Hand-over note after the visit to the robot-kit dealer

The customer sells study kits to schools, colleges and hobbyists. They want a mecanum-wheel robot car chassis with a cat-face sensor bracket in front, the cat being their sign. Students add boards and program it to drive ahead, sideways and round on the spot. They expect to sell 2,000 a year. It has to be cheap, because schools buy it by the class set.

What they need:
- At most 190 mm long, 170 mm wide and 90 mm high. At most 300 g without cells.
- Payload 0.4 kg on top, boards included, besides the cells.
- At least 0.3 m/s, and at least 12 mm of free height under everything, for cables on the floor.
- Supply 7.4 V from two bare 18650 cells in series (up to 18.6 x 65.3 mm), about 4 W at rated drive. The cells are charged outside the car.
- One switch that cuts all drives. A short circuit in a student's wiring must not set anything alight.
- Dry indoor use on classroom floors, which are not always flat.

What it must take, all supplied by the student:
- an Arduino Uno controller on its standard four holes;
- two dual motor drivers, each on four M3 holes, 13.3 x 18.5 mm apart;
- an HC-SR04 ultrasonic sensor: two 16 mm cans, 26 mm apart, and four holes at 41 x 16 mm;
- later, an SG90 servo to pan the sensor: body 22.5 x 12 mm, screws 28 mm apart.

The car arrives built, with bare lead ends for the student's boards. Classrooms have a cross-head screwdriver and small pliers, and no hex keys. A wheel must come off and go back on with the screwdriver alone.

Processes and suppliers are ours to choose.

The designer's answer:

**What each wheel has to carry**

I expect about 260 g for the chassis. Two cells add 90 g and the payload 400 g, so 0.75 kg or 7.4 N stands on four wheels: 1.85 N each on a flat floor if the load is centred. Classroom floors aren't flat and I plan no suspension, so the hard case is two diagonal wheels carrying everything, 3.7 N each.

If rollers and floor cost a fifth of the weight, driving takes 1.5 N, or 0.009 N m per wheel on a 24.5 mm radius. Speed sets the gearing: 0.3 m/s on a 49 mm wheel is 117 rpm.

**Small motors under a clear deck**

The common plastic-cased gearmotor weighs about 30 g. Four of those instead of 10 g N20 motors would add 80 g and bring the car to 340 g, over the limit. I take the N20 for 6 V with 97:1 gearing: 150 rpm, 0.04 N m rated, 0.11 N m stalled. That gives 0.38 m/s and four times the torque needed.

The motors lie under one flat plate. On top, the rear pair would stand where the cells go. The cell holder, 41 x 75 mm, lies across the tail, the Uno sits ahead of it and the drivers along the right side. Turned lengthwise, the holder and the 69 mm Uno would use 144 of the plate's 155 mm and leave no room for the servo.

**A 49 mm wheel with nine rollers**

Wheel size sets the free height. At 40 mm everything would hang 4.5 mm lower, and the leads would be about 11 mm off the floor. At 60 mm and the same proportions a wheel of about 28 g would grow to 51 g, and the car to about 350 g.

Nine rollers at 45 degrees each cover 40 degrees of the turn. Their axes cross the middle plane at a radius of 20 mm, and each barrel is 9 mm across in the middle and 6.7 mm at the ends. At the hand-over, 20 degrees off centre, the radius is 20 cos 20° + 9.97 x 0.242 + 3.40 x 0.970 = 24.5 mm, the same as in the middle, so the wheel rolls without bumps.

A roller has a nylon core on a fixed 2 mm steel pin and a TPE tread moulded over it. At 72,000 rollers a year, moulding is the obvious process.

**A hub that opens**

A one-piece hub would need nine slanted through-holes and as many slides in its mould. I split it at the middle plane instead. The pins are pressed 2.5 mm into the inner half, whose slanted bores are drilled and reamed after moulding. The outer half has pockets that funnel out along the wheel's axis, so it draws from a plain mould and closes straight over all nine pins. Three bosses enter their sleeves 4.4 mm before the halves meet; the longest pin arrives at 3.3 mm, so the halves are already clocked.

Sideways travel needs two hands of wheel, hence four ABS hub mouldings at 4,000 a year each. Printing 16,000 halves a year at roughly an hour each is no alternative.

**From a 3 mm shaft to a plastic wheel**

A D-shaped bore in the ABS hub would be the cheapest drive. At stall, half of the shaft's flat takes 110 N mm / 0.75 mm = 147 N on 1.1 x 8.8 mm, which peaks near 30 MPa. ABS yields at about 40 MPa, and the wheel reverses all day. A turned brass coupling clamps on the flat and drives the hub by a 6.7 mm hexagon, where the pressure peaks near 2 MPa.

With no hex keys in the classroom, the coupling's M3 screw has a cross-recessed head. It swings 8.4 mm from the axis, and the plate lies only 5 mm above the axis. So the head has to run between the plate's edge and the wheel, with 1.2 and 0.7 mm to spare. That sets the track of 129 mm and puts the wheel's middle 20.5 mm outside the gearbox.

**The shaft is what limits the payload**

The wheel hangs on the gearbox's own bearings, 5.15 mm apart, and the rear one is a 1.48 mm journal. On a flat floor it reacts 1.85 x 20.6 / 5.15 = 7.4 N. At its root that gives 7.4 x 2.65 / 0.318 = 62 MPa, or about 95 with the notch; the rear pair, near the cells, sees about a seventh more.

On two wheels at rated drive, the rollers' side force of 1.6 N at the floor adds to the moment: 3.7 x 20.6 + 1.6 x 24.5 = 115 N mm, three times as much. The journal then sees about 290 MPa with the notch, where such steel endures 250 to 350. The brief's floors aren't always flat, so separate wheel bearings must take the moment off the journal. They mean four more bearing blocks in a cheap kit, and room for them has to be found: the coupling is bare and round for only 7 mm, inside the wheel, and the set screw's head swings between there and the plate. I hold the payload at 0.4 kg.

**Holding a smooth motor can**

A moulded ABS clamp straddles each motor, with two M2 screws from above into nuts sunk in its ears. It squeezes the can by 0.05 mm over 10 mm of height, 0.5 % or about 11 MPa in its walls, and then seats on the plate. ABS creeps, so the nip will relax. Two keys in the can's grooves therefore take the wheel's thrust.

**Three flat pieces from one sheet**

Plate, bracket foot and cat face are laser-cut from 3 mm cast acrylic, without tooling. Aluminium would conduct under the boards' solder joints. The payload in mid-deck bends the plate by 4 N x 85 / 4 = 85 N mm, under 1 MPa on the 67 mm of width left at the switch.

The foot is held by one M2 screw in the servo's front screw hole. Its three small holes also fit a servo horn, so the bracket moves onto the servo later. The horn lifts it by about 15 mm. A face 44 mm tall would then reach 95 mm, over the limit of 90. With low ears and a low brow it is 38 mm tall and reaches 73 + 15 = 88 mm, and about 2 mm of acrylic is left above the sensor's upper holes.

**Cells, switch and leads**

Rated drive takes 4 x 0.16 A = 0.64 A. With full cells, four stalled motors draw 4 x 0.7 x 8.4 / 6 = 3.9 A, so a 6 A rocker in the plus lead cuts everything. The weak point in a short circuit is the holder's thin steel springs. A resettable fuse under the holder holds 2 A and trips at 4.4 A. It rides through starts, but it won't stop a lasting stall quickly; the student's drivers have to. Not all do, and one motor stalled at 1 A can get hot enough to burn a finger. Each motor needs its own resettable fuse that holds 0.16 A and trips at 0.4 A, because the 3 ohms or so in such a fuse bring a stall at 6 V down to 0.5 A. How hot a stalled motor then gets is to be tested. Where the four fuses sit has to be worked out too: a tripped one can reach 100 °C and more, where acrylic softens, and the motor leads run close under the plate. The fuse under the holder can get as hot, and it lies against ABS and only 0.8 mm above the plate. ABS softens near 100 °C too, so this fuse needs a place clear of both or a heat-proof layer on each side, and the short-circuit test has to show that neither softens.

Supply leads run below the rear right motor. In one of the front driver's holes they would cost that board a screw, so they rise through the middle of a long slot beside the drivers, with motor leads on both sides of them. All end bare above the deck.

**Building and servicing**

Switch first, then motors and clamps, then the holder, which covers two rear clamp screws. The bracket, couplings and wheels follow, and the leads to the switch and motors are soldered last. Each wheel is built aside: pins, rollers, outer half, three screws, trim. Its centre screw passes through the trim's 5.8 mm bore, so one screw frees a wheel.

**Check against the brief**

- Size: met, 168 x 153 x 73 mm.
- Mass: 260 g is an estimate without the wheel bearings, motor fuses and protection board; to be weighed with them.
- Payload 0.4 kg: met in steady driving on a flat floor with the load about mid-deck. A rear wheel's moment is then 2.1 x 20.6 + 0.4 x 24.5 = 53 N mm, about 130 MPa with the notch against 250. At rated drive it is 82 N mm and 205 MPa, and the gear's tooth load is still to be added. On two wheels at full drive the journal has no margin: missed until the wheel bearings are in, then to be tested.
- Speed: met by calculation, 0.38 m/s, and still 0.38 x (1 - 0.009 / 0.11) = 0.35 if 150 rpm is the no-load speed.
- Free height: met. 18 mm under the clamps, 16 under the switch tags, about 15 under the supply leads.
- Supply: met, 7.4 V and 0.64 A x 6 V = 3.8 W. The largest cells fit: the bays are 18.65 mm wide, and 71 - 1.2 - 65.3 = 4.5 mm is left for the spring.
- One switch: met.
- Short circuit: fused, but the fuse under the holder still needs its clear place or heat-proof layers; then to be tested. Motors that stay cool in a stall and cells that can't be run flat: both missed until the motor fuses and the protection board are in.
- Both drivers and sensor: met. The controller's four holes fit, but the head of one controller screw clears a clamp ear by only 0.05 mm, and the screw can shift 0.1 mm in its hole. The ear must be trimmed there. No lead runs through a driver's hole.
- Servo: its window and screw holes fit. The height isn't shown: about 88 of 90 mm once the bracket is on its horn, with the lift only estimated. The height is to be measured with a servo and horn fitted; above 90 the cat's ears must come down.
- Wheel change with a screwdriver: met.
- Cost: not costed. Before release the car must be priced at 2,000 a year, and the dealer asked what a class set may cost.

Weak spots I accept: the acrylic bracket leads the car and meets walls first, and only friction keeps it from turning on its screw. Rear motors can't be taken out without lifting the holder. There are no encoders, so sideways runs will drift. Nothing guards the cells against deep discharge; the student's controller has to stop at 6 V. That last one can't stay: a cell run flat may catch fire at its next charge. A two-cell protection board must cut the supply before either cell falls below its maker's limit. It needs a place and a third lead, from the link between the cells. It also has to bear the 3.9 A of a start and switch on again by itself when charged cells go back in. Not every board does, so that takes a trial.

The model that follows doesn't have the wheel bearings, the motor fuses, the protection board, the heat-safe seat for the holder's fuse and the trimmed clamp ear yet. Please don't release it before all five are in.

design.py (build123d, millimetres) builds the pieces and their assembly, and ends with product, the parts list, where each made piece names the folder of its shop programs. Its other words: bodies: what moves as one, the first standing still; joins: how the copies of a body hold; joints: a tree, each at 0 in the pose drawn; couples: gears, screws, belts and cables; rolls: how it runs on the floor; cables: drawn only; order: each copy with the way it comes from, and how far; show: about six seconds of the product at work; along: threaded on before the wire is fixed; carries: the load of its use; yearly: how many are made in a year; spec: the ratings, loads, sizes and flows of such a product; drives: what moves each axis; tools: tool points with their payload. Part 1 of 2:

FILE: design.py
"""Four-wheel mecanum chassis with a cat-face sensor bracket. X forward, Y left, Z up, origin on the floor between the wheels."""
import functools
import math

from build123d import *


# ---- Layout
WHEEL_D = 49
WHEEL_W = 24
WHEELBASE = 85
TRACK = 129
SHEET = 3
MOTOR_W, MOTOR_H = 12, 10
AXLE_Z = WHEEL_D / 2
BELLY_Z = AXLE_Z + MOTOR_H / 2
DECK_Z = BELLY_Z + SHEET
DRAFT = 1
M3, M2_CLEAR, M3_CLEAR = 3, 2.2, 3.2
M2_NUT_AF, M2_NUT_H = 4, 1.6
M3_NUT_AF, M3_NUT_H = 5.5, 2.4

# ---- Base plate
PLATE_REAR, PLATE_NOSE = -76, 79
PLATE_W, WAIST_W = 90, 84
WAIST_REAR, WAIST_FRONT, WAIST_RAMP = -19, 18, 7
REAR_CUT, NOSE_CUT = (8.5, 6), (13.5, 13)
PLATE_CORNER_R = 1.5
CORNER_HOLE_X, CORNER_HOLE_Y = (-66.5, 64), 41.5
UNO_AT, UNO_HOLES = (-28.3, 4.7), [(0, 0), (0, 27.94), (52.07, 33.02), (50.8, -15.24)]  # Arduino Uno R3
DRIVER_X, DRIVER_Y, DRIVER_PITCH = (0, 26.9), -29.6, (13.3, 18.5)
BOARD_HOLE_D, BOARD_HOLES = 2.6, [(20.8, 23.2), (-22.2, -3.7)]
SPARE_HOLES = [(-29.6, 22.3), (-66.5, -14)]
NOSE_PAIRS = [(60.7, 16.3), (75.5, 7)]
SLOT_W, SLOT_R = 3, 1
LONG_SLOT_Y, LONG_SLOTS = -14.8, [(-3.5, 49), (41.7, 6)]
NOSE_SLOT_AT, NOSE_SLOT_L = (75.5, 19.5), 18
TIE_SLOT_AT, TIE_SLOT = (58.5, 33), (4, 6)
SERVO_X, SERVO_WINDOW, SERVO_PITCH, SERVO_HOLE_D = 60.5, (23, 12.5), 28, 2.4  # SG90 micro servo
SWITCH_AT, SWITCH_CUTOUT = (-23.3, -27.5), (8.5, 13.5)  # KCD11 rocker

# ---- Sensor bracket
FOOT_X, FOOT_L, FOOT_W, FOOT_R = 79.5, 25, 44, 5
PIVOT_X = SERVO_X + SERVO_PITCH / 2
HORN_PITCH = 16.5
FOOT_SCREW_L = 12  # stands 2 out of its nut, which leaves room for thick sheet and its paper
FACE_X, FACE_SCREW_PITCH = 87, 14
CHIN, CHEEK, EAR_TIP, EAR_ROOT, BROW_H = (19.3, 0), (30, 28), (27.3, 38), (22, 34), 35.5  # low enough to stay under 90 on a servo's horn
CHIN_R, EAR_TIP_R, EAR_ROOT_R = 8, 0.7, 2
EYE_D, EYE_PITCH, EYE_H = 17.5, 25, 23  # these pass the 16 mm cans of an HC-SR04, 26 apart
SENSOR_HOLE_D, SENSOR_PITCH = 2.5, (41, 16)  # HC-SR04
BROW_SLOT, BROW_SLOT_H = (10, 2.7), 30.8
MOUTH, MOUTH_H, MOUTH_R = (10, 5), 14.5, 1.5
T_SLOT_H, T_NUT_AT, T_NUT_PLAY = 9.3, 2.7, 0.3

# ---- Motor clamp
CLAMP_Y, CLAMP_PITCH, CLAMP_SCREW_L = 27.8, 18.7, 10
CLAMP_FROM, CLAMP_TO = -4.4, 7.1
CLAMP_W, CLAMP_ROOF, CLAMP_R, CLAMP_BLEND_R = 14.6, 1.5, 1.5, 0.5
CLAMP_GAP = 0.05  # the screws nip the can by this much; then the ears seat on the plate and take the rest
KEY_PLAY = 0.1  # round the two keys that lie in the can's grooves
EAR_W, EAR_T = 8, 3.4

# ---- N20 gearmotor, along Z from the front face of its gearbox
GEARBOX_Y, GEARBOX_L = 44, 9
FRAME_PLATES = [(-9, 0.8), (-5.6, 0.7), (-0.8, 0.8)]
POST_AT, POST_D = (4.4, 3.4), 2.4
SHAFT_D, SHAFT_L, SHAFT_FLAT = 3, 10, 2.5
BUSH_D, BUSH_H = 4, 0.6
CAN_L, CAN_WALL, CAN_FRONT = 14.2, 0.5, 1
CAN_REAR = -GEARBOX_L - CAN_L
CAN_GROOVE, CAN_GROOVE_DEPTH, CAN_GROOVE_PITCH, CAN_GROOVE_Z = (5, 0.9), 0.3, 4, CAN_REAR + CAN_L / 2
CAP_T, CAP_PLUG, CAP_BOSS_D = 1, 1.2, 5
TAG_X, TAG_L, TAG_W, TAG_T = 4.2, 2, 1.4, 0.3
MOTOR_SCREW_PITCH = 9
ROTOR_D, ROTOR_SHAFT_D, COMMUTATOR_D, STACK_Z, STACK_L = 8.2, 1, 2.2, -18, 6
MODULE, STAGES = 0.15, [(11, 37), (10, 38), (16, 32), (10, 38)]  # pinion and wheel, from the rotor to the output
GEAR_CENTRES = MODULE * sum(STAGES[0]) / 2
GEAR_RATIO = math.prod(wheel / pinion for pinion, wheel in STAGES)
GEAR_PIN_D, GEAR_PIN_ANGLES = 0.8, (146, -34)
JOURNAL_D, JOURNAL_FILLET = 1.5, 0.2  # the output shaft's rear bearing, which takes the overhung wheel's moment

# ---- Coupling, along Z from its inner end
COUPLING_Y, COUPLING_D, COUPLING_L = 45, 9, 22
HEX_AF, HEX_L, HEX_LEAD_IN = 6.7, 8, 1.5
SHAFT_BORE_D, SHAFT_BORE_L = 3.03, 10
SET_SCREW_Z, SET_SCREW_L = 4, 5
WHEEL_THREAD_L, M3_TAP_DRILL = 7, 2.5
COUPLING_CHAMFER = 0.4

# ---- Mecanum wheel, along Z from its middle plane outward
ROLLERS, ROLLER_ANGLE = 9, 45
ROLLER_D, ROLLER_END_D, TREAD_L = 9, 6.7, 20.4
ROLLER_CIRCLE_R = (WHEEL_D - ROLLER_D) / 2
CORE_D, CORE_END_D, CORE_L, CORE_BORE = 5.8, 4.8, 21.2, 2.2
SEAM_W, SEAM_H = 0.3, 0.04
LOBE_SPAN, LOBE_R, LOBE_L, LOBE_RAKE, LOBE_BLEND_R = 21.6, 3.3, 11, 8, 2
PIN_D, PIN_L, PIN_L_TOLERANCE, PIN_CHAMFER = 2, 26, 0.5, 0.2  # ISO 2338
PIN_BORE_D, PIN_BORE_L, PIN_BORE_SINK, DRILL_POINT = 1.98, 2.5, 2.4, 118  # a light press fit in the inner half
PIN_FOOT = -LOBE_SPAN / 2 - PIN_BORE_L - 0.1  # the pin's chamfer stops in the drill's cone
PIN_PLAY, PIN_END_PLAY, PIN_LEAD_IN = 0.05, 0.15, 0.3  # in the outer half
POCKET_END = PIN_FOOT + PIN_L + PIN_L_TOLERANCE + PIN_END_PLAY
LOBE_AT = (18.9, 8.2, 8.4)  # the heads stay 0.6 inside the rolling circle
LOBE_BROW, LOBE_BROW_LEAN = 5.8, 5  # the flat's upper edge is broken, so that it doesn't overhang the flange
PARTING_Z, DRUM_SEAM = LOBE_AT[2], 10
WAIST_R, FLANGE_R, FACE_FLAT_R = 15, 17.3, 14.6
DRUM_SIDE = [((WAIST_R, 0), 3), ((15.5, 4), 14), ((16.3, 6.4), 26), ((FLANGE_R, PARTING_Z), 0), ((16.6, 10.8), -34), ((FACE_FLAT_R, WHEEL_W / 2), -90)]  # points and their lean from the axis
RECESS_D, INNER_FLOOR = 27, 2.4
SOCKET_D, SOCKET_PLAY, COLLAR_PLAY = 10.4, 0.15, 0.1
SOCKET_END = COUPLING_Y + COUPLING_L - TRACK / 2
SOCKET_MOUTH = SOCKET_END - HEX_L + 0.3
WEB_Z, WEB_T = 4, 1.6
WELL_D, GROOVE_R, GROOVE_Z = 21.8, (12.2, 13.7), 8.6
HUB_SCREWS, HUB_SCREW_R, HUB_SCREW_AT = 3, 10.2, 60
BOSS_D, BOSS_PILOT, BOSS_SPIGOT = 4.4, 1.75, 0.8
SLEEVE_D, SLEEVE_H, SLEEVE_LEAD_IN = 6.5, 3.6, 0.3
TRIM_D, TRIM_SEAT_Z, TRIM_TOP, TRIM_RIM_STEP = 23, 10, 11.9, 0.6
TRIM_SPOKES, TRIM_BORE, TRIM_HUB_R, TRIM_DISH, TRIM_DISH_R, TRIM_WINDOW_R = 5, 5.8, 3.9, 2, 6.2, 9.7
PETAL = [(3.7, 1.1), (5.3, 2.25), (10, 2.8)]  # one side of an open petal
FORK = [(6.9, 0.6), (10, 2.4)]  # one side of the window in a fork
TRIM_RIB, FLUTE_W = 1.1, 0.8
SNAP_ANGLES, SNAP_W, SNAP_T, SNAP_BARB, SNAP_NOSE = (0, 144, -144), 3, 0.95, 0.4, 1.5
SNAP_R, SNAP_PLAY = TRIM_WINDOW_R - 0.2, 0.15
BARB_Z = WEB_Z - SNAP_PLAY
# x, side, hand (+1 is right-handed), angle of the first roller about the outward axis, angle from it to the set screw
WHEELS = {
    "front left": (WHEELBASE / 2, 1, 1, 53, 0),
    "front right": (WHEELBASE / 2, -1, -1, 305, 180),
    "rear left": (-WHEELBASE / 2, 1, -1, 74, 0),
    "rear right": (-WHEELBASE / 2, -1, 1, 195, 300),
}

# ---- Bought holder for two 18650 cells (18.4 x 65, at most 18.6 x 65.3), from the middle of its underside
HOLDER_X = -55
HOLDER_LIFT, HOLDER_WASHER_D = 1.6, 7  # it lies on the heads of two rear clamp screws and on two washers of their height
HOLDER_W, HOLDER_L, HOLDER_H = 41.4, 75, 19
HOLDER_FLOOR, HOLDER_WALL, HOLDER_END, HOLDER_DRAFT = 1.5, 1.5, 2, 0.6
HOLDER_SHOULDER_R, HOLDER_CORNER_R, HOLDER_FOOT_CHAMFER = 4, 1.5, 0.7
BAY_PITCH, CELL_Z = 20, 10.7
WALL_H, LIP_H, LIP_Y, LIP_L = 13.5, 17.3, 20, 21.5
THROAT = 18.2  # between a lip and the raised ends of the divider
DIVIDER_T, DIVIDER_H, DIVIDER_END_H, DIVIDER_RISE = 1.1, 12.8, 16, (27, 31)
EYELET_D, EYELET_HOLE_D, EYELET_HEAD_D, EYELET_HEAD_T = 3, 3.2, 4.2, 0.4
DIMPLE_D, DIMPLE_DEPTH = 8, 0.8
LEAD_NOTCH, LINK_SLIT = (6, 2.8), (1.2, 8)
JOINT_POCKET, JOINT_COVER = (11, 3.5, 1.7), 0.5  # holds both solder joints under the floor
HOLDER_SCREW_L, SUNK_HEAD_D, SCREW_SINK = 8, 5.6, 0.3  # ISO 7046 M3
SUNK_HEAD_H = (SUNK_HEAD_D - M3) / 2
BUTTON_D, BUTTON_H, BUTTON_FACE_D, BUTTON_CUP_D = 8.6, 1.2, 5, 4.5
STRIP_T, STRIP_EYE_D, STRIP_W = 0.3, 5.4, 1
TAG_TAIL, TAG_TAIL_W, TAG_LEAN = 11.2, 1.6, 61
SPRING_WIRE, SPRING_BASE_R, SPRING_TIP_R, SPRING_L, SPRING_TURNS = 0.6, 4.5, 3.2, 15, 4
BUTTON_FLOOR = SPRING_WIRE  # one length of eyelet grips either
FUSE_Y, FUSE_BODY, FUSE_TAB = -16, (10, 10.6, 0.8), (6.2, 5, 0.125)  # SRP200 strap, under the floor
HOLDER_Z = DECK_Z + HOLDER_LIFT
END_INSIDE = HOLDER_L / 2 - HOLDER_END

# ---- Switch and leads
BEZEL, BEZEL_T, SWITCH_DEPTH, SWITCH_TAG_L = (10.5, 15), 1.6, 10.5, 5
ROCKER, ROCKER_TILT, ROCKER_PIVOT_Z = (6.6, 10), 12, 0.6
SWITCH_TAG_Y, SWITCH_PLAY = (4.6, 0), 0.1
WING_W, WING_T, WING_ROOM, WING_ROOT = 4, 0.6, 1.6, 9
WING_GRIPS, WING_STEP = (2.7, 3, 3.3, 3.6), 0.25  # the sheets that its steps catch under
SUPPLY_LEAD_D, MOTOR_LEAD_D, MOTOR_LEAD_FREE = 1.4, 1, 5

ON_BASE = (Align.CENTER, Align.CENTER, Align.MIN)
HANGING = (Align.CENTER, Align.CENTER, Align.MAX)


def polar(radius, angle):
    return radius * math.cos(math.radians(angle)), radius * math.sin(math.radians(angle))


def both_sides(points):
    return [(x, side * y) for x, y in points for side in (1, -1)]


def lean(height, angle=DRAFT):
    return height * math.tan(math.radians(angle))


# ---------------------------------------------------------------- Acrylic pieces

def make_base_plate():
    edge, waist = PLATE_W / 2, WAIST_W / 2
    left = [(PLATE_REAR, edge - REAR_CUT[1]), (PLATE_REAR + REAR_CUT[0], edge), (WAIST_REAR - WAIST_RAMP, edge), (WAIST_REAR, waist),
            (WAIST_FRONT, waist), (WAIST_FRONT + WAIST_RAMP, edge), (PLATE_NOSE - NOSE_CUT[0], edge), (PLATE_NOSE, edge - NOSE_CUT[1])]
    with BuildPart() as plate:
        with BuildSketch() as flat:
            Polygon(*[(x, -y) for x, y in left], *reversed(left), align=None)
            fillet(flat.vertices(), PLATE_CORNER_R)
            with Locations(*both_sides([(x, CORNER_HOLE_Y) for x in CORNER_HOLE_X] + NOSE_PAIRS), *SPARE_HOLES):
                Circle(M3_CLEAR / 2, mode=Mode.SUBTRACT)
            with Locations(UNO_AT), Locations(*UNO_HOLES):
                Circle(M3_CLEAR / 2, mode=Mode.SUBTRACT)
            with Locations(*[(x, DRIVER_Y) for x in DRIVER_X]), GridLocations(*DRIVER_PITCH, 2, 2):
                Circle(M3_CLEAR / 2, mode=Mode.SUBTRACT)
            with Locations(*BOARD_HOLES):
                Circle(BOARD_HOLE_D / 2, mode=Mode.SUBTRACT)
            with Locations((HOLDER_X, 0)), GridLocations(BAY_PITCH, 0, 2, 1):
                Circle(M3_CLEAR / 2, mode=Mode.SUBTRACT)
            with GridLocations(WHEELBASE, 2 * CLAMP_Y, 2, 2), GridLocations(CLAMP_PITCH, 0, 2, 1):
                Circle(M2_CLEAR / 2, mode=Mode.SUBTRACT)
            with Locations((SERVO_X, 0)):
                Rectangle(*SERVO_WINDOW, mode=Mode.SUBTRACT)
                with GridLocations(SERVO_PITCH, 0, 2, 1):
                    Circle(SERVO_HOLE_D / 2, mode=Mode.SUBTRACT)
            with Locations(SWITCH_AT):
                Rectangle(*SWITCH_CUTOUT, mode=Mode.SUBTRACT)
            for x, length in LONG_SLOTS:
                with Locations((x, LONG_SLOT_Y)):
                    RectangleRounded(length, SLOT_W, SLOT_R, mode=Mode.SUBTRACT)
            with Locations(*both_sides([NOSE_SLOT_AT])):
                RectangleRounded(SLOT_W, NOSE_SLOT_L, SLOT_R, mode=Mode.SUBTRACT)
            with Locations(*both_sides([TIE_SLOT_AT])):
                RectangleRounded(*TIE_SLOT, SLOT_R, mode=Mode.SUBTRACT)
        extrude(amount=SHEET)
    return plate.part


def make_face_foot():
    with BuildPart() as foot:
        with BuildSketch():
            RectangleRounded(FOOT_L, FOOT_W, FOOT_R)
            with Locations((PIVOT_X - FOOT_X, 0)), GridLocations(0, HORN_PITCH / 2, 1, 3):
                Circle(SERVO_HOLE_D / 2, mode=Mode.SUBTRACT)
            with Locations((FACE_X - FOOT_X, 0)), GridLocations(0, FACE_SCREW_PITCH, 1, 2):
                Circle(M3_CLEAR / 2, mode=Mode.SUBTRACT)
        extrude(amount=SHEET)
    return foot.part


def make_cat_face():
    """Drawn flat, standing on the X axis."""
    def flip(point):
        return -point[0], point[1]

    with BuildPart() as face:
        with BuildSketch() as flat:
            with BuildLine():
                Line(flip(CHIN), CHIN)
                ThreePointArc(CHIN, CHEEK, EAR_TIP)
                Line(EAR_TIP, EAR_ROOT)
                ThreePointArc(EAR_ROOT, (0, BROW_H), flip(EAR_ROOT))
                Line(flip(EAR_ROOT), flip(EAR_TIP))
                ThreePointArc(flip(EAR_TIP), flip(CHEEK), flip(CHIN))
            make_face()
            for corner, radius in ((CHIN, CHIN_R), (EAR_TIP, EAR_TIP_R), (EAR_ROOT, EAR_ROOT_R)):
                fillet([v for v in flat.vertices() if math.dist((abs(v.X), v.Y), corner) < 0.01], radius)
            with Locations((0, EYE_H)):
                with GridLocations(EYE_PITCH, 0, 2, 1):
                    Circle(EYE_D / 2, mode=Mode.SUBTRACT)
                with GridLocations(*SENSOR_PITCH, 2, 2):
                    Circle(SENSOR_HOLE_D / 2, mode=Mode.SUBTRACT)
            with Locations((0, BROW_SLOT_H)):
                SlotOverall(*BROW_SLOT, mode=Mode.SUBTRACT)
            with Locations((0, MOUTH_H)):
                RectangleRounded(*MOUTH, MOUTH_R, mode=Mode.SUBTRACT)
            with GridLocations(FACE_SCREW_PITCH, 0, 2, 1):  # T-slots for ISO 4032 M3 nuts
                Rectangle(M3_CLEAR, T_SLOT_H, align=(Align.CENTER, Align.MIN), mode=Mode.SUBTRACT)
                with Locations((0, T_NUT_AT)):
                    Rectangle(M3_NUT_AF + T_NUT_PLAY, M3_NUT_H + T_NUT_PLAY, align=(Align.CENTER, Align.MIN), mode=Mode.SUBTRACT)
        extrude(amount=SHEET)
    return face.part


# ---------------------------------------------------------------- Motor clamp and coupling

def clamp_channel(length):
    """The room for an N20 can (12 x 10), open toward the plate."""
    half, top = MOTOR_W / 2 + 0.03, MOTOR_H - CLAMP_GAP
    with BuildPart() as channel:
        with BuildSketch(Plane.XZ):
            with Locations((0, top - MOTOR_H / 2)):
                Circle(half)
            Rectangle(2 * MOTOR_W, top, align=(Align.CENTER, Align.MIN), mode=Mode.INTERSECT)
            mouth = half + lean(MOTOR_H / 2)
            Polygon((-mouth - 0.3, 0), (mouth + 0.3, 0), (mouth, 0.4), (half, top - MOTOR_H / 2), (-half, top - MOTOR_H / 2), (-mouth, 0.4), align=None)
        extrude(amount=length / 2, both=True)
    return channel.part


def clamp_saddle():
    with BuildPart() as saddle:
        with BuildSketch(), Locations((0, (CLAMP_FROM + CLAMP_TO) / 2)):
            Rectangle(CLAMP_W, CLAMP_TO - CLAMP_FROM)
        extrude(amount=MOTOR_H - CLAMP_GAP + CLAMP_ROOF, taper=DRAFT)
        fillet(saddle.edges().group_by(Axis.Z)[-1].filter_by(Axis.Y), CLAMP_R)
        ends = [saddle.faces().sort_by(Axis.Y)[k] for k in (0, -1)]
        fillet([edge for end in ends for edge in end.edges() if edge.center().Z > 1], CLAMP_BLEND_R)
    return saddle.part


def make_motor_clamp():
    """Stands on its ears, the motor along Y. The gearbox's corners stop on its outer end."""
    ear_top = EAR_T - CLAMP_GAP
    with BuildPart() as clamp:
        with BuildSketch():
            SlotCenterToCenter(CLAMP_PITCH, EAR_W)
        extrude(amount=ear_top, taper=DRAFT)
        fillet(clamp.edges().group_by(Axis.Z)[-1], CLAMP_BLEND_R)
        add(clamp_saddle())
        add(clamp_channel(2 * MOTOR_W), mode=Mode.SUBTRACT)
        with BuildSketch(Plane.XY.offset(MOTOR_H - CLAMP_GAP)), Locations((0, GEARBOX_Y + CAN_GROOVE_Z - CLAMP_Y)), GridLocations(CAN_GROOVE_PITCH, 0, 2, 1):
            SlotOverall(*(size - 2 * KEY_PLAY for size in CAN_GROOVE), rotation=90)  # keys that take the wheel's thrust
        extrude(amount=KEY_PLAY / 2 - CAN_GROOVE_DEPTH, taper=5 * DRAFT)
        with BuildSketch(Plane.XY.offset(ear_top - M2_NUT_H)), GridLocations(CLAMP_PITCH, 0, 2, 1):  # pockets for ISO 4032 M2 nuts
            RegularPolygon(M2_NUT_AF / 2 + 0.05, 6, major_radius=False, rotation=30)
        extrude(amount=MOTOR_H, taper=-DRAFT, mode=Mode.SUBTRACT)
        with GridLocations(CLAMP_PITCH, 0, 2, 1):
            Cylinder(M2_CLEAR / 2, ear_top, align=ON_BASE, mode=Mode.SUBTRACT)
    return clamp.part


def make_coupling():
    """Bore for the 3 mm D-shaft of an N20; the hexagon fits a 6.7 wheel socket."""
    shoulder, outside, bore, core, c = COUPLING_L - HEX_L, COUPLING_D / 2, SHAFT_BORE_D / 2, M3_TAP_DRILL / 2, COUPLING_CHAMFER
    with BuildPart() as coupling:
        with BuildSketch(Plane.XZ):
            Polygon((bore + c, 0), (outside - c, 0), (outside, c), (outside, COUPLING_L - HEX_LEAD_IN), (outside - HEX_LEAD_IN, COUPLING_L), (M3 / 2 + c, COUPLING_L), (M3 / 2, COUPLING_L - c),
                    (M3 / 2, COUPLING_L - WHEEL_THREAD_L), (core, COUPLING_L - WHEEL_THREAD_L), (core, SHAFT_BORE_L + 0.15), (bore, SHAFT_BORE_L), (bore, c), align=None)
        revolve(axis=Axis.Z)
        with BuildSketch(Plane.XY.offset(shoulder)):
            Circle(COUPLING_D)
            RegularPolygon(HEX_AF / 2, 6, major_radius=False, rotation=30, mode=Mode.SUBTRACT)
        extrude(amount=HEX_L, mode=Mode.SUBTRACT)
        with Locations((0, 0, SET_SCREW_Z)):
            Cylinder(M3 / 2, 2 * COUPLING_D, rotation=(0, 90, 0), mode=Mode.SUBTRACT)
    return coupling.part


# ---------------------------------------------------------------- Mecanum wheel

def roller_plane(hand):
    """The first roller: Z is its axis, X points away from the wheel's axis."""
    across, along = polar(1, 90 - ROLLER_ANGLE)
    return Plane((ROLLER_CIRCLE_R, 0, 0), x_dir=(1, 0, 0), z_dir=(0, hand * across, along))


def roller_places(hand):
    return [Rot(0, 0, k * 360 / ROLLERS) * roller_plane(hand).location for k in range(ROLLERS)]


def hub_screw_points():
    return [polar(HUB_SCREW_R, HUB_SCREW_AT + k * 360 / HUB_SCREWS) for k in range(HUB_SCREWS)]


def lobe_face():
    return roller_plane(1).offset(LOBE_SPAN / 2)


def lobe():
    """A round-headed finger, raked toward its roller, with a flat square to the roller's axis."""
    spine = Plane(LOBE_AT, x_dir=(*polar(1, -LOBE_RAKE), 0), z_dir=(0, 0, 1))
    with BuildPart() as finger:
        with BuildSketch(spine):
            with BuildLine():
                side = Spline((LOBE_R, 0), polar(LOBE_R, -45), (0, -LOBE_R), (-4, -LOBE_R), (-LOBE_L, -2.6), tangents=[(0, -1), (-1, -1), (-1, -0.06), (-1, 0), (-1, 0.25)])
                Polyline(side @ 1, (-LOBE_L, 0), side @ 0)
            make_face()
        revolve(axis=Axis(LOBE_AT, spine.x_dir))
        split(bisect_by=lobe_face(), keep=Keep.TOP)
        split(bisect_by=Plane((0, LOBE_BROW, PARTING_Z), z_dir=(0, *polar(1, -LOBE_BROW_LEAN))), keep=Keep.TOP)
    return finger.part


def pin_pocket():
    """Takes the free end of a pin. It funnels out along the wheel's axis, so that the outer half draws from its mould and closes straight over all nine."""
    radius, mouth = PIN_D / 2 + PIN_PLAY, LOBE_SPAN / 2 - 0.2
    with BuildPart() as pocket:
        for along, reach, flare in ((POCKET_END, 0.1, 0.005), (mouth, POCKET_END - mouth + 0.1, PIN_LEAD_IN)):
            with BuildSketch(roller_plane(1).offset(along)):
                with BuildLine():
                    seat = ThreePointArc((-radius, 0), (0, -radius), (radius, 0))
                    funnel = ThreePointArc((radius + flare, reach), (0, reach + radius + flare), (-radius - flare, reach))
                    Line(seat @ 1, funnel @ 0)
                    Line(funnel @ 1, seat @ 0)
                make_face()
        loft(ruled=True)
    return pocket.part


def pin_bore():
    """Drilled and reamed square into a lobe's flat, which lies at Z = 0."""
    radius, sink = PIN_BORE_D / 2, PIN_BORE_SINK / 2
    with BuildPart() as bore:
        with BuildSketch(Plane.XZ):
            Polygon((0, 0.1), (0, -PIN_BORE_L - lean(radius, 90 - DRILL_POINT / 2)), (radius, -PIN_BORE_L), (radius, radius - sink), (sink + 0.1, 0.1), align=None)
        revolve(axis=Axis.Z)
    return bore.part


def pin_bore_places(hand):
    return [place * Pos(0, 0, -LOBE_SPAN / 2) for place in roller_places(hand)]


@functools.cache
def hub_half():
    """The solid outer half of a right-hand hub: drum, flange and nine lobes."""
    with BuildPart() as half:
        with BuildSketch(Plane.XZ.rotated((0, 0, DRUM_SEAM))):
            with BuildLine():
                side = Spline([p for p, _ in DRUM_SIDE], tangents=[polar(1, 90 - a) for _, a in DRUM_SIDE])
                Polyline(side @ 1, (0, WHEEL_W / 2), (0, 0), side @ 0)
            make_face()
        revolve(axis=Axis.Z)
        with PolarLocations(0, ROLLERS):
            add(lobe())
        fillet(half.edges(Select.NEW).sort_by(SortBy.LENGTH)[-ROLLERS:], LOBE_BLEND_R)
    return half.part


@functools.cache
def make_outer_hub_right():
    web_top, face = WEB_Z + WEB_T, WHEEL_W / 2
    with BuildPart() as hub:
        add(hub_half())
        with PolarLocations(0, ROLLERS):
            add(pin_pocket(), mode=Mode.SUBTRACT)
        with BuildSketch(Plane.XZ):  # seat and well for the trim
            Polygon((0, web_top), (WELL_D / 2, web_top), (WELL_D / 2 + lean(TRIM_SEAT_Z - web_top), TRIM_SEAT_Z), (TRIM_D / 2 + 0.1, TRIM_SEAT_Z),
                    (TRIM_D / 2 + 0.15, face - 0.3), (TRIM_D / 2 + 0.4, face), (0, face), align=None)
        revolve(axis=Axis.Z, mode=Mode.SUBTRACT)
        with BuildSketch(Plane.XZ):  # cored out from the middle plane, leaving a collar that centres the socket
            collar = SOCKET_D / 2 + COLLAR_PLAY
            Polygon((0, 0), (GROOVE_R[1], 0), (GROOVE_R[1] - lean(GROOVE_Z), GROOVE_Z), (GROOVE_R[0] + lean(GROOVE_Z - WEB_Z), GROOVE_Z), (GROOVE_R[0], WEB_Z),
                    (collar + 1.2, WEB_Z), (collar + 1.1, WEB_Z - 1.5), (collar + 0.4, WEB_Z - 1.5), (collar, WEB_Z - 1), (collar, WEB_Z), (0, WEB_Z), align=None)
        revolve(axis=Axis.Z, mode=Mode.SUBTRACT)
        with Locations(*[(x, y, -BOSS_SPIGOT) for x, y in hub_screw_points()]):
            Cone(BOSS_D / 2 - lean(WEB_Z + BOSS_SPIGOT + 0.5), BOSS_D / 2, WEB_Z + BOSS_SPIGOT + 0.5, align=ON_BASE)
            Cone(BOSS_PILOT / 2 + 0.03, BOSS_PILOT / 2 - 0.03, WEB_Z + BOSS_SPIGOT + 0.7, align=ON_BASE, mode=Mode.SUBTRACT)
            Cone(BOSS_PILOT / 2 + 0.3, BOSS_PILOT / 2, 0.3, align=ON_BASE, mode=Mode.SUBTRACT)
        Cylinder(M3_CLEAR / 2, face, align=ON_BASE, mode=Mode.SUBTRACT)
        with BuildSketch(Plane.XY.offset(WEB_Z)):  # windows for the trim's snap legs, with room to spring
            for angle in SNAP_ANGLES:
                with Locations(Rot(0, 0, angle)):
                    Rectangle(SNAP_R + SNAP_T + SNAP_BARB + 0.2, SNAP_W + 0.5, align=(Align.MIN, Align.CENTER))
            Circle(SNAP_R - 0.02, mode=Mode.SUBTRACT)
        extrude(amount=TRIM_SEAT_Z - WEB_Z, taper=-DRAFT, mode=Mode.SUBTRACT)
    return hub.part


@functools.cache
def inner_hub_moulding():
    """Right-handed, before the pins' bores are drilled."""
    face, radius = -WHEEL_W / 2, RECESS_D / 2
    with BuildPart() as hub:
        add(hub_half(), rotation=(180, 0, 0))
        with BuildSketch(Plane.XZ):
            Polygon((0, face), (radius + 0.5, face), (radius, face + 0.6), (radius - lean(-face - INNER_FLOOR, 2), -INNER_FLOOR), (0, -INNER_FLOOR), align=None)
        revolve(axis=Axis.Z, mode=Mode.SUBTRACT)
        with BuildSketch(Plane.XZ):
            boss = SOCKET_D / 2
            Polygon((0, SOCKET_MOUTH), (boss, SOCKET_MOUTH), (boss + 0.1, -INNER_FLOOR), (boss + 0.1, 0), (boss, WEB_Z - 0.4), (boss - 0.4, WEB_Z), (0, WEB_Z), align=None)
        revolve(axis=Axis.Z)
        with BuildSketch(Plane.XY.offset(SOCKET_END)):  # socket for a 6.7 hexagon coupling
            RegularPolygon((HEX_AF + SOCKET_PLAY) / 2, 6, major_radius=False, rotation=30)
        extrude(amount=SOCKET_MOUTH - SOCKET_END, taper=-DRAFT / 2, mode=Mode.SUBTRACT)
        with Locations((0, 0, SOCKET_MOUTH)):
            Cone(HEX_AF / 2 + 0.9, HEX_AF / 2 - 0.1, 1, align=ON_BASE, mode=Mode.SUBTRACT)
        Cylinder(M3_CLEAR / 2, WEB_Z, align=ON_BASE, mode=Mode.SUBTRACT)
        with Locations(*hub_screw_points()):  # the outer half's bosses enter these sleeves and clock it before it meets the pins
            seat = BOSS_D / 2 - 0.03
            mouth = seat + lean(SLEEVE_H + BOSS_SPIGOT, DRAFT * 0.75)
            Cone(SLEEVE_D / 2, SLEEVE_D / 2 - lean(SLEEVE_H), SLEEVE_H, align=ON_BASE)
            with Locations((0, 0, SLEEVE_H)):
                Cone(seat, mouth, SLEEVE_H + BOSS_SPIGOT, align=HANGING, mode=Mode.SUBTRACT)
                Cone(mouth - 0.1, mouth + SLEEVE_LEAD_IN, SLEEVE_LEAD_IN + 0.1, align=HANGING, mode=Mode.SUBTRACT)
            Cylinder(2.4 / 2, INNER_FLOOR, align=HANGING, mode=Mode.SUBTRACT)
    return hub.part


@functools.cache
def make_inner_hub_right():
    with BuildPart() as hub:
        add(inner_hub_moulding())
        with Locations(*pin_bore_places(1)):
            add(pin_bore(), mode=Mode.SUBTRACT)
    return hub.part


def make_outer_hub_left():
    with BuildPart() as hub:
        add(make_outer_hub_right())
        mirror(about=Plane.XZ, mode=Mode.REPLACE)
    return hub.part


def make_inner_hub_left():
    with BuildPart() as hub:
        add(make_inner_hub_right())
        mirror(about=Plane.XZ, mode=Mode.REPLACE)
    return hub.part


def trim_underside():
    """From the axis outward, as radius and height."""
    low = TRIM_SEAT_Z - TRIM_DISH
    return [(0, low), (TRIM_HUB_R, low), (TRIM_DISH_R, TRIM_SEAT_Z), (TRIM_D / 2, TRIM_SEAT_Z)]


def mirrored(side):
    return [*[(x, -y) for x, y in side], *reversed(side)]


def at_snap_legs(profile):
    """A section turned about the axis and kept only at the three legs, which narrow toward their tips."""
    with BuildPart() as sectors:
        for angle in SNAP_ANGLES:
            with BuildSketch(Plane.YZ.rotated((0, 0, angle))):
                Polygon((-SNAP_W / 2, 0), (SNAP_W / 2, 0), (SNAP_W / 2 + lean(TRIM_TOP), TRIM_TOP), (-SNAP_W / 2 - lean(TRIM_TOP), TRIM_TOP), align=None)
            extrude(amount=TRIM_D)
        with BuildSketch(Plane.XZ.rotated((0, 0, 180))):
            Polygon(*profile, align=None)
        revolve(axis=Axis.Z, mode=Mode.INTERSECT)
    return sectors.part


def make_centre_trim():
    """Five open petals, joined by forked spokes to a sunken centre ring."""
    pitch, low, rim_top, foot = 360 / TRIM_SPOKES, TRIM_TOP - TRIM_DISH, TRIM_TOP - TRIM_RIM_STEP, TRIM_SEAT_Z - TRIM_DISH
    fork_r, tip = FORK[0][0] + 0.1, BARB_Z - SNAP_NOSE
    with BuildPart() as trim:
        with BuildSketch(Plane.XZ):
            Polygon(*trim_underside(), (TRIM_D / 2, rim_top - 0.3), (TRIM_D / 2 - 0.3, rim_top), (fork_r, rim_top), (fork_r, TRIM_TOP), (TRIM_DISH_R - 0.4, TRIM_TOP), (TRIM_HUB_R - 0.3, low), (0, low), align=None)
        revolve(axis=Axis.Z)
        with BuildSketch(Plane.XY.offset(rim_top)) as ribs:  # a raised rib runs round each petal
            with PolarLocations(0, TRIM_SPOKES):
                Polygon(*mirrored([(PETAL[1][0] + 0.3, PETAL[1][1] + TRIM_RIB), (TRIM_D / 2, PETAL[2][1] + TRIM_RIB + 0.2)]), align=None)
            Circle(TRIM_WINDOW_R + TRIM_RIB, mode=Mode.INTERSECT)
            Circle(TRIM_DISH_R + 0.5, mode=Mode.SUBTRACT)
            fillet([v for v in ribs.vertices() if math.hypot(v.X, v.Y) > TRIM_WINDOW_R and abs(v.Y) > 0.01], TRIM_RIB)
        extrude(amount=TRIM_RIM_STEP)
        with BuildSketch(Plane((0, 0, TRIM_TOP), x_dir=(1, 0, 0), z_dir=(0, 0, -1))):
            with PolarLocations(0, TRIM_SPOKES):
                Polygon(*mirrored(PETAL), align=None)
            with PolarLocations(0, TRIM_SPOKES, start_angle=pitch / 2):
                Polygon(*mirrored(FORK), align=None)
            Circle(TRIM_WINDOW_R, mode=Mode.INTERSECT)
            Circle(TRIM_HUB_R + 0.05, mode=Mode.SUBTRACT)
            Circle(TRIM_BORE / 2 + 0.05)
        extrude(amount=TRIM_TOP - foot + 0.1, taper=DRAFT, mode=Mode.SUBTRACT)
        for k in range(TRIM_SPOKES):  # a flute down each spoke
            with BuildSketch(Plane.XZ.rotated((0, 0, (k + 0.5) * pitch))):
                Polygon((TRIM_HUB_R, low), (TRIM_DISH_R - 0.5, TRIM_TOP - 0.45), (TRIM_DISH_R - 0.5, TRIM_TOP), (TRIM_HUB_R, TRIM_TOP), align=None)
            extrude(amount=FLUTE_W / 2, both=True, mode=Mode.SUBTRACT)
        add(at_snap_legs([(TRIM_WINDOW_R, TRIM_SEAT_Z), (SNAP_R, BARB_Z), (SNAP_R - SNAP_BARB, BARB_Z), (SNAP_R - SNAP_BARB, BARB_Z - 0.4), (SNAP_R + 0.1, tip), (SNAP_R + SNAP_T, tip),
                          (TRIM_WINDOW_R + SNAP_T + 0.05, TRIM_SEAT_Z)]))
    return trim.part


def make_roller_core():
    """A double cone, which keys the tread on it."""
    end, bore = CORE_L / 2, CORE_BORE / 2 + lean(CORE_L / 2, DRAFT / 2 + 0.05)
    with BuildPart() as core:
        with BuildSketch(Plane.XZ):
            Polygon((bore + 0.3, -end), (CORE_END_D / 2, -end), (CORE_D / 2, 0), (CORE_END_D / 2, end), (bore + 0.3, end), (bore, end - 0.3), (CORE_BORE / 2, 0), (bore, 0.3 - end), align=None)
        revolve(axis=Axis.Z)
    return core.part


def make_roller_tread():
    """The barrel follows the wheel's round outline; a fine seam runs round its middle."""
    end = TREAD_L / 2
    with BuildPart() as tread:
        with BuildSketch(Plane.XZ) as section:
            with BuildLine():
                barrel = ThreePointArc((ROLLER_END_D / 2, -end), (ROLLER_D / 2 - SEAM_H, 0), (ROLLER_END_D / 2, end))
                Polyline(barrel @ 1, (0, end), (0, -end), barrel @ 0)
            make_face()
            fillet(section.vertices().group_by(Axis.X)[-1], 0.3)
            Polygon((ROLLER_D / 2 - 2 * SEAM_H, -SEAM_W), (ROLLER_D / 2, 0), (ROLLER_D / 2 - 2 * SEAM_H, SEAM_W), align=None)
            Polygon((0, -CORE_L / 2), (CORE_END_D / 2, -CORE_L / 2), (CORE_D / 2, 0), (CORE_END_D / 2, CORE_L / 2), (0, CORE_L / 2), align=None, mode=Mode.SUBTRACT)
        revolve(axis=Axis.Z)
    return tread.part


def make_roller_pin():
    with BuildPart() as pin:
        Cylinder(PIN_D / 2, PIN_L, align=ON_BASE)
        chamfer(pin.edges().filter_by(GeomType.CIRCLE), PIN_CHAMFER)
    return pin.part


# ---------------------------------------------------------------- Bought cell holder

def holder_lips():
    """They lean over the cells and keep them in; their top edge leads a cell in."""
    outside = HOLDER_W / 2 - lean(WALL_H, HOLDER_DRAFT)
    inside, tip = HOLDER_W / 2 - HOLDER_WALL + lean(WALL_H - HOLDER_FLOOR, HOLDER_DRAFT), DIVIDER_T / 2 + THROAT
    middle = (WALL_H + LIP_H) / 2
    with BuildPart() as lips:
        with BuildSketch(Plane.XZ):
            with BuildLine():
                under = ThreePointArc((inside, WALL_H), (inside - 0.2, middle - 0.3), (tip, LIP_H - 0.8))
                over = ThreePointArc((outside, WALL_H), (outside - 0.25, middle + 0.3), (tip + 0.8, LIP_H))
                Polyline(under @ 1, (tip + 0.3, LIP_H), over @ 1)
                Line(under @ 0, over @ 0)
            make_face()
            mirror(about=Plane.YZ)
        extrude(amount=END_INSIDE, both=True)
        with BuildSketch(Plane.YZ), Locations((0, WALL_H)), GridLocations(2 * LIP_Y, 0, 2, 1):
            Trapezoid(LIP_L, LIP_H - WALL_H + 1, 80, align=(Align.CENTER, Align.MIN))
        extrude(amount=HOLDER_W, both=True, mode=Mode.INTERSECT)
    return lips.part


def holder_divider():
    """Its top edge is rounded, so that it spares the cells' sleeves."""
    end, (low, high) = END_INSIDE + 0.5, DIVIDER_RISE
    with BuildPart() as divider:
        with BuildSketch(Plane.YZ) as side_view:
            half = [(end, 0), (end, DIVIDER_END_H), (high, DIVIDER_END_H), (low, DIVIDER_H)]
            Polygon(*half, *[(-y, z) for y, z in reversed(half)], align=None)
            fillet([v for v in side_view.vertices() if abs(v.X) < end], 3)
        extrude(amount=DIVIDER_T / 2, both=True)
        fillet([e for e in divider.edges() if e.center().Z > HOLDER_FLOOR and abs(e.center().X) > 0.1 and abs(e.center().Y) < END_INSIDE], 0.4)
    return divider.part


def holder_shell():
    """The outside as a solid block, with its end walls' rims blended."""
    with BuildPart() as shell:
        with BuildSketch(Plane.XZ) as end_view:
            Trapezoid(HOLDER_W, HOLDER_H, 90 - HOLDER_DRAFT, align=(Align.CENTER, Align.MIN))
            fillet(end_view.vertices().group_by(Axis.Y)[-1], HOLDER_SHOULDER_R)
        extrude(amount=HOLDER_L / 2, both=True)
        ends = [shell.faces().sort_by(Axis.Y)[k] for k in (0, -1)]
        fillet([edge for end in ends for edge in end.edges() if edge.center().Z > 1], HOLDER_CORNER_R)
        chamfer(shell.edges().group_by(Axis.Z)[0], HOLDER_FOOT_CHAMFER)
    return shell.part


def make_cell_holder():
    width, depth, height = JOINT_POCKET
    with BuildPart() as holder:
        add(holder_shell())
        with BuildSketch(Plane.XZ), Locations((0, HOLDER_FLOOR)):
            Trapezoid(HOLDER_W - 2 * HOLDER_WALL + 2 * lean(HOLDER_H, HOLDER_DRAFT), HOLDER_H, 90 + HOLDER_DRAFT, align=(Align.CENTER, Align.MIN))
        extrude(amount=END_INSIDE, both=True, mode=Mode.SUBTRACT)
        with BuildSketch(Plane.YZ) as side_view, Locations((0, WALL_H)):  # the side walls are lower than the ends
            Rectangle(2 * END_INSIDE, HOLDER_H, align=(Align.CENTER, Align.MIN))
            fillet(side_view.vertices().group_by(Axis.Y)[0], 2.5)
        extrude(amount=HOLDER_W, both=True, mode=Mode.SUBTRACT)
        add(holder_lips())
        add(holder_divider())
        with Locations((0, 0, HOLDER_FLOOR - SCREW_SINK)), GridLocations(BAY_PITCH, 0, 2, 1):
            CounterSinkHole(M3_CLEAR / 2, SUNK_HEAD_D / 2, counter_sink_angle=90)
            Cylinder(SUNK_HEAD_D / 2, SCREW_SINK, align=ON_BASE, mode=Mode.SUBTRACT)
        with Locations((0, -END_INSIDE, 0)):  # the joints' pocket opens downward and is roofed toward the cells
            Box(width + 2 * JOINT_COVER, depth + JOINT_COVER, height + JOINT_COVER, align=(Align.CENTER, Align.MIN, Align.MIN))
            Box(width, depth, height, align=(Align.CENTER, Align.MIN, Align.MIN), mode=Mode.SUBTRACT)
            Cylinder(depth - 0.1, height, align=ON_BASE, mode=Mode.SUBTRACT)
        for way in (1, -1):
            add(holder_end_cuts(way), mode=Mode.SUBTRACT)
        with Locations(strip_seat(0, 1)):  # link and tags lie flush in the end walls
            add(strip_groove(link_outline()), mode=Mode.SUBTRACT)
        with Locations(*solder_tag_seats()):
            add(strip_groove(tag_outline()), mode=Mode.SUBTRACT)
    return holder.part


def holder_end_cuts(way):
    """Eyelet holes in their dimples, with a slit in the left end and the leads' notch in the right."""
    outside = Plane((0, way * HOLDER_L / 2, 0), x_dir=(-way, 0, 0), z_dir=(0, way, 0))
    with BuildPart() as cuts:
        with BuildSketch(outside), Locations((0, CELL_Z)), GridLocations(BAY_PITCH, 0, 2, 1):
            Circle(DIMPLE_D / 2)
        extrude(amount=-DIMPLE_DEPTH, taper=15)
        with BuildSketch(outside), Locations((0, CELL_Z)), GridLocations(BAY_PITCH, 0, 2, 1):
            Circle(EYELET_HOLE_D / 2)
        extrude(amount=-HOLDER_END)
        with BuildSketch(outside):
            if way > 0:
                with Locations((0, CELL_Z - LINK_SLIT[1] / 2 + 1)):
                    SlotOverall(LINK_SLIT[1], LINK_SLIT[0], rotation=90)
            else:
                RectangleRounded(LEAD_NOTCH[0], 2 * LEAD_NOTCH[1], 1.5)
        extrude(amount=-(DIMPLE_DEPTH if way > 0 else HOLDER_END - JOINT_COVER), taper=DRAFT)
    return cuts.part


def strip_seat(bay, end):
    """In the holder, under a strip in an end wall, on a cell's axis: Z points along the cell, Y up."""
    return Plane((bay * BAY_PITCH / 2, end * (END_INSIDE + STRIP_T), CELL_Z), x_dir=(end, 0, 0), z_dir=(0, -end, 0)).location


def solder_tag_seats():
    """Minus, then plus. Their tails run down to the joints' pocket."""
    return [strip_seat(-1, -1) * Rot(0, 0, 180 + TAG_LEAN), strip_seat(1, -1) * Rot(0, 0, -TAG_LEAN)]


def link_outline():
    with BuildSketch() as outline:
        Rectangle(BAY_PITCH, STRIP_W)
        with GridLocations(BAY_PITCH, 0, 2, 1):
            Circle(STRIP_EYE_D / 2)
    return outline.sketch


def tag_outline():
    with BuildSketch() as outline:
        Circle(STRIP_EYE_D / 2)
        with Locations((TAG_TAIL / 2, 0)):
            SlotCenterToCenter(TAG_TAIL, TAG_TAIL_W)
    return outline.sketch


def strip_groove(outline):
    with BuildPart() as groove:
        extrude(outline, STRIP_T)
    return groove.part


def make_contact_button():
    """A flat cone that rises from the wall, so that a cell's edge rides up it."""
    hole, cup = EYELET_HOLE_D / 2, BUTTON_CUP_D / 2
    with BuildPart() as button:
        with BuildSketch(Plane.XZ):
            Polygon((hole, 0), (BUTTON_D / 2, 0), (BUTTON_FACE_D / 2, BUTTON_H), (cup, BUTTON_H), (cup, BUTTON_FLOOR), (hole, BUTTON_FLOOR), align=None)
        revolve(axis=Axis.Z)
    return button.part


def make_series_link():
    with BuildPart() as link:
        extrude(link_outline(), STRIP_T)
        with GridLocations(BAY_PITCH, 0, 2, 1):
            Hole(EYELET_HOLE_D / 2)
    return link.part


def make_solder_tag():
    """Its lead is soldered at the tail's end, outside the cell's bay."""
    with BuildPart() as tag:
        extrude(tag_outline(), STRIP_T)
        Hole(EYELET_HOLE_D / 2)
    return tag.part


def make_contact_spring():
    """A conical coil at its free length, which a cell presses to 4.8 mm with 7 N; its flat inner turn lies under the eyelet."""
    eye, steps = EYELET_D / 2 + SPRING_WIRE / 2 + 0.05, 8
    turns = [(0, eye, 0), (0.75, eye, 0), (1.5, SPRING_BASE_R, 0), (1.75, SPRING_BASE_R, 0), (1.75 + SPRING_TURNS, SPRING_TIP_R, SPRING_L - SPRING_WIRE), (2.5 + SPRING_TURNS, SPRING_TIP_R - 1, SPRING_L - SPRING_WIRE)]
    points = []
    for (t0, r0, z0), (t1, r1, z1) in zip(turns, turns[1:]):
        count = round((t1 - t0) * steps)
        points += [(*polar(r0 + (r1 - r0) * k / count, 360 * (t0 + (t1 - t0) * k / count)), SPRING_WIRE / 2 + z0 + (z1 - z0) * k / count) for k in range(count)]
    with BuildPart() as spring:
        with BuildLine():
            wire = Spline(points)
        with BuildSketch(Plane(wire @ 0, z_dir=wire % 0)):
            Circle(SPRING_WIRE / 2)
        sweep(path=wire)
    return spring.part


def make_eyelet():
    """As set, through the dimple's floor, a strip and a button or spring."""
    grip = HOLDER_END - DIMPLE_DEPTH + BUTTON_FLOOR
    with BuildPart() as eyelet:
        with Locations((0, 0, -EYELET_HEAD_T), (0, 0, grip)):
            Cylinder(EYELET_HEAD_D / 2, EYELET_HEAD_T, align=ON_BASE)
        fillet([eyelet.edges().filter_by(GeomType.CIRCLE).sort_by(Axis.Z)[k] for k in (0, -1)], 0.3)
        Cylinder(EYELET_D / 2, grip, align=ON_BASE)
        Hole(EYELET_D / 2 - 0.3)
    return eyelet.part


def make_holder_washer():
    with BuildPart() as washer:
        Cylinder(HOLDER_WASHER_D / 2, HOLDER_LIFT, align=ON_BASE)
        Hole(M3_CLEAR / 2)
    return washer.part


def make_fuse():
    """Hangs from Z = 0. A polymer chip between two nickel tabs, drawn as one solid."""
    with BuildPart() as fuse:
        Box(*FUSE_BODY, align=HANGING)
        with GridLocations(FUSE_BODY[0] + FUSE_TAB[0], 0, 2, 1):
            Box(*FUSE_TAB, align=HANGING)
    return fuse.part


# ---------------------------------------------------------------- Bought gearmotor

def can_section(inset=0.0):
    with BuildSketch() as section:
        Circle(MOTOR_W / 2 - inset)
        Rectangle(MOTOR_W, MOTOR_H - 2 * inset, mode=Mode.INTERSECT)
    return section.sketch


def spur(teeth, start, end):
    """Straight flanks, simplified. A tooth points along X."""
    pitch_r, points = MODULE * teeth / 2, []
    for k in range(teeth):
        for height, half in ((-1.25, -0.8), (0, -0.68), (1, -0.25), (1, 0.25), (0, 0.68), (-1.25, 0.8)):
            radius = pitch_r + height * MODULE
            points.append(polar(radius, 360 * k / teeth + math.degrees(half * MODULE / max(radius, pitch_r))))
    with BuildPart() as gear:
        with BuildSketch(Plane.XY.offset(start)):
            Polygon(*points, align=None)
        extrude(amount=end - start)
    return gear.part


def gear_pin_points():
    return [polar(GEAR_CENTRES, angle) for angle in GEAR_PIN_ANGLES]


def make_motor_can():
    with BuildPart() as can:
        extrude(Pos(0, 0, CAN_REAR) * can_section(), CAN_L)
        fillet(can.edges().group_by(Axis.Z)[-1], 0.4)
        extrude(Pos(0, 0, CAN_REAR) * can_section(CAN_WALL), CAN_L - CAN_FRONT, mode=Mode.SUBTRACT)
        with Locations((0, 0, -GEARBOX_L)):
            Cylinder(BUSH_D / 2, BUSH_H, align=ON_BASE)
            Hole(ROTOR_SHAFT_D / 2 + 0.02)
            with GridLocations(MOTOR_SCREW_PITCH, 0, 2, 1):
                Cylinder(1.6 / 2, CAN_FRONT, align=HANGING, mode=Mode.SUBTRACT)
        with BuildSketch(Plane.XZ.offset(MOTOR_H / 2), Plane.XZ.offset(-MOTOR_H / 2)), Locations((0, CAN_GROOVE_Z)), GridLocations(CAN_GROOVE_PITCH, 0, 2, 1):
            SlotOverall(*CAN_GROOVE, rotation=90)
        extrude(amount=CAN_GROOVE_DEPTH, both=True, mode=Mode.SUBTRACT)
        with Locations((0, 0, CAN_REAR)):  # notches that key the cap
            Box(2 * MOTOR_W, 2, CAP_PLUG, align=ON_BASE, mode=Mode.SUBTRACT)
    return can.part

def make_motor_cap():
    with BuildPart() as cap:
        extrude(Pos(0, 0, CAN_REAR) * can_section(), -CAP_T)
        extrude(Pos(0, 0, CAN_REAR) * can_section(CAN_WALL), CAP_PLUG)
        with BuildSketch(Plane.XY.offset(CAN_REAR)):
            Rectangle(MOTOR_W, 2)
            Circle(MOTOR_W / 2, mode=Mode.INTERSECT)
        extrude(amount=CAP_PLUG)
        extrude(Pos(0, 0, CAN_REAR) * can_section(CAN_WALL + 0.7), CAP_PLUG, mode=Mode.SUBTRACT)
        with Locations((0, 0, CAN_REAR - CAP_T)):
            Cylinder(CAP_BOSS_D / 2, CAP_T, align=HANGING)
            Hole(ROTOR_SHAFT_D / 2 + 0.02)
            with GridLocations(2 * TAG_X, 0, 2, 1):
                Box(TAG_T, TAG_W, CAP_T, align=ON_BASE, mode=Mode.SUBTRACT)
    return cap.part


def make_motor_brush():
    """A solder tag outside, and inside a leaf that lies on the commutator."""
    leaf, tip = COMMUTATOR_D / 2, CAN_REAR - CAP_T - TAG_L
    with BuildPart() as brush:
        with BuildSketch(Plane.YZ.offset(TAG_X)), Locations((0, tip)):
            RectangleRounded(TAG_W, TAG_L + CAP_T + CAP_PLUG, 0.5, align=(Align.CENTER, Align.MIN))
            with Locations((0, 0.8)):
                Circle(0.35, mode=Mode.SUBTRACT)
        extrude(amount=TAG_T / 2, both=True)
        with BuildSketch(Plane.XY.offset(CAN_REAR + 0.3)):
            inner, outer = TAG_X - TAG_T / 2, TAG_X + TAG_T / 2
            Polygon((inner, 0), (outer, 0), (outer, leaf + 0.15), (-1, leaf + 0.15), (-1, leaf), (inner, leaf), align=None)
        extrude(amount=0.8)
    return brush.part


def make_motor_magnet():
    with BuildPart() as magnet:
        with BuildSketch(Plane.XY.offset(STACK_Z - 1)):
            Circle(MOTOR_W / 2 - CAN_WALL)
            Circle(ROTOR_D / 2 + 0.2, mode=Mode.SUBTRACT)
            Rectangle(MOTOR_W, 7, align=(Align.MIN, Align.CENTER), mode=Mode.INTERSECT)
        extrude(amount=STACK_L + 1.5)
    return magnet.part


def make_motor_rotor():
    """Shaft, three-pole stack, commutator and pinion."""
    with BuildPart() as rotor:
        with BuildSketch(Plane.XY.offset(STACK_Z)):
            Circle(ROTOR_D / 2)
            Circle(ROTOR_D / 2 - 0.6, mode=Mode.SUBTRACT)
            with PolarLocations(ROTOR_D / 2, 3, start_angle=60):
                Rectangle(2, 1.2, mode=Mode.SUBTRACT)
            with PolarLocations(0, 3):
                Rectangle(ROTOR_D / 2 - 0.3, 1.2, align=(Align.MIN, Align.CENTER))
            Circle(1.1)
        extrude(amount=STACK_L)
        with Locations((0, 0, CAN_REAR - 2 * CAP_T + 0.3)):
            Cylinder(ROTOR_SHAFT_D / 2, CAN_L + 2 * CAP_T + 1, align=ON_BASE)
        with Locations((0, 0, CAN_REAR + 0.05)):
            Cylinder(COMMUTATOR_D / 2, 3, align=ON_BASE)
        with Locations((0, 0, -GEARBOX_L - CAN_FRONT - 0.05)):
            Cylinder(1, 0.6, align=HANGING)
        add(spur(STAGES[0][0], -7.9, -6.3))
    return rotor.part


def make_motor_coil():
    with BuildPart() as coil:
        with BuildSketch(Plane.YZ.offset(1.5)), Locations((0, STACK_Z + STACK_L / 2)):
            RectangleRounded(3.6, STACK_L + 2.2, 1.1)
            Rectangle(1.2, STACK_L, mode=Mode.SUBTRACT)
        extrude(amount=1.4)
    return coil.part


def make_gearbox_frame():
    first_pin = gear_pin_points()[0]
    with BuildPart() as frame:
        for z, thickness in FRAME_PLATES:
            with BuildSketch(Plane.XY.offset(z)):
                RectangleRounded(MOTOR_W, MOTOR_H, 0.8)
            extrude(amount=thickness)
        with Locations(POST_AT, (-POST_AT[0], -POST_AT[1])):
            Cylinder(POST_D / 2, GEARBOX_L, align=HANGING)
            Cone(0.3, 0.7, 0.3, align=HANGING, mode=Mode.SUBTRACT)
        Cylinder(BUSH_D / 2, BUSH_H, align=ON_BASE)
        Cylinder(SHAFT_D / 2 + 0.02, 2, mode=Mode.SUBTRACT)
        Cylinder(JOURNAL_D / 2, GEARBOX_L, align=HANGING, mode=Mode.SUBTRACT)
        with Locations(*gear_pin_points()):
            Cylinder(GEAR_PIN_D / 2, GEARBOX_L, align=HANGING, mode=Mode.SUBTRACT)
        with Locations((0, 0, FRAME_PLATES[1][0])), Locations(first_pin):  # the first gear's pinion passes the middle plate
            Cylinder(1.25, FRAME_PLATES[1][1], align=ON_BASE, mode=Mode.SUBTRACT)
        with Locations((0, 0, -GEARBOX_L)):
            Cylinder(BUSH_D / 2, FRAME_PLATES[0][1], align=ON_BASE, mode=Mode.SUBTRACT)
            with GridLocations(MOTOR_SCREW_PITCH, 0, 2, 1):
                Cylinder(1.7 / 2, FRAME_PLATES[0][1], align=ON_BASE, mode=Mode.SUBTRACT)
        with GridLocations(MOTOR_SCREW_PITCH, 0, 2, 1):  # tapped M1.6 for a face mounting
            Cylinder(1.6 / 2, FRAME_PLATES[2][1], align=HANGING, mode=Mode.SUBTRACT)
    return frame.part


def make_gear_pin():
    with BuildPart() as pin:
        Cylinder(GEAR_PIN_D / 2, GEARBOX_L, align=HANGING)
    return pin.part


def compound_gear(stage, bore, hub_start, wheel_start, wheel_end, pinion_end, hub_end):
    """The wheel of one stage, with the pinion of the next."""
    wheel_teeth, pinion_teeth = STAGES[stage][1], STAGES[stage + 1][0]
    with BuildPart() as gear:
        add(spur(wheel_teeth, wheel_start, wheel_end))
        add(spur(pinion_teeth, wheel_end, pinion_end))
        with Locations((0, 0, hub_start)):
            Cylinder(MODULE * (pinion_teeth / 2 - 1.4), hub_end - hub_start, align=ON_BASE)
        Cylinder(bore / 2 + 0.01, GEARBOX_L, align=HANGING, mode=Mode.SUBTRACT)
    return gear.part


def make_first_gear():
    return compound_gear(0, GEAR_PIN_D, -8.15, -7.2, -6.5, -3.9, -0.85)


def make_second_gear():
    return compound_gear(1, JOURNAL_D, -4.85, -4.7, -3.9, -2.6, -2.6)


def make_third_gear():
    return compound_gear(2, GEAR_PIN_D, -4.85, -3.7, -2.7, -0.95, -0.85)


def make_output_shaft():
    """The flat looks along X. The journal behind the output gear runs in the middle plate, and the second gear idles on it."""
    gear_rear, gear_front, journal = -2.4, -0.85, JOURNAL_D / 2 - 0.01
    with BuildPart() as shaft:
        with Locations((0, 0, gear_front)):
            Cylinder(SHAFT_D / 2, SHAFT_L - gear_front, align=ON_BASE)
            Cylinder(journal, gear_front - FRAME_PLATES[1][0], align=HANGING)
        chamfer(shaft.edges().sort_by(Axis.Z)[-1], 0.3)
        add(spur(STAGES[-1][1], gear_rear, gear_front))
        fillet(shaft.edges().filter_by(GeomType.CIRCLE).filter_by_position(Axis.Z, gear_rear - 0.01, gear_rear + 0.01), JOURNAL_FILLET)
        with Locations((SHAFT_FLAT - SHAFT_D / 2, 0, 1.2)):
            Box(SHAFT_D, SHAFT_D, SHAFT_L, align=(Align.MIN, Align.CENTER, Align.MIN), mode=Mode.SUBTRACT)
    return shaft.part


def gear_angles(output):
    """How the third, second and first gear and the rotor stand when their teeth mesh with the output at this angle."""
    first, third = GEAR_PIN_ANGLES
    angles = [output]
    for (pinion, wheel), toward in zip(reversed(STAGES), (third, third + 180, first, first + 180)):
        angles.append(toward + 180 - (180 - (toward - angles[-1]) * wheel) / pinion)
    return angles[1:]


# ---------------------------------------------------------------- Bought switch and fasteners

def switch_wing():
    """A spring arm on the switch's end, as Y and Z. It is drawn sprung 0.3 in, with one of its steps under the plate."""
    face, wall, tip = SWITCH_CUTOUT[1] / 2 - SWITCH_PLAY, SWITCH_CUTOUT[1] / 2, 0.3 - WING_GRIPS[0]
    steps = [(wall + (k - WING_GRIPS.index(SHEET) + out) * WING_STEP, -grip) for k, grip in enumerate(WING_GRIPS) for out in (0, 1)]
    crest, back = (steps[-1][0], steps[-1][1] - 0.4), steps[0][0] - WING_T / 2
    return [(back, tip), (steps[0][0], tip), *steps, crest, (face, -WING_ROOT), (face - WING_T, -WING_ROOT), (face - 0.1, crest[1])]
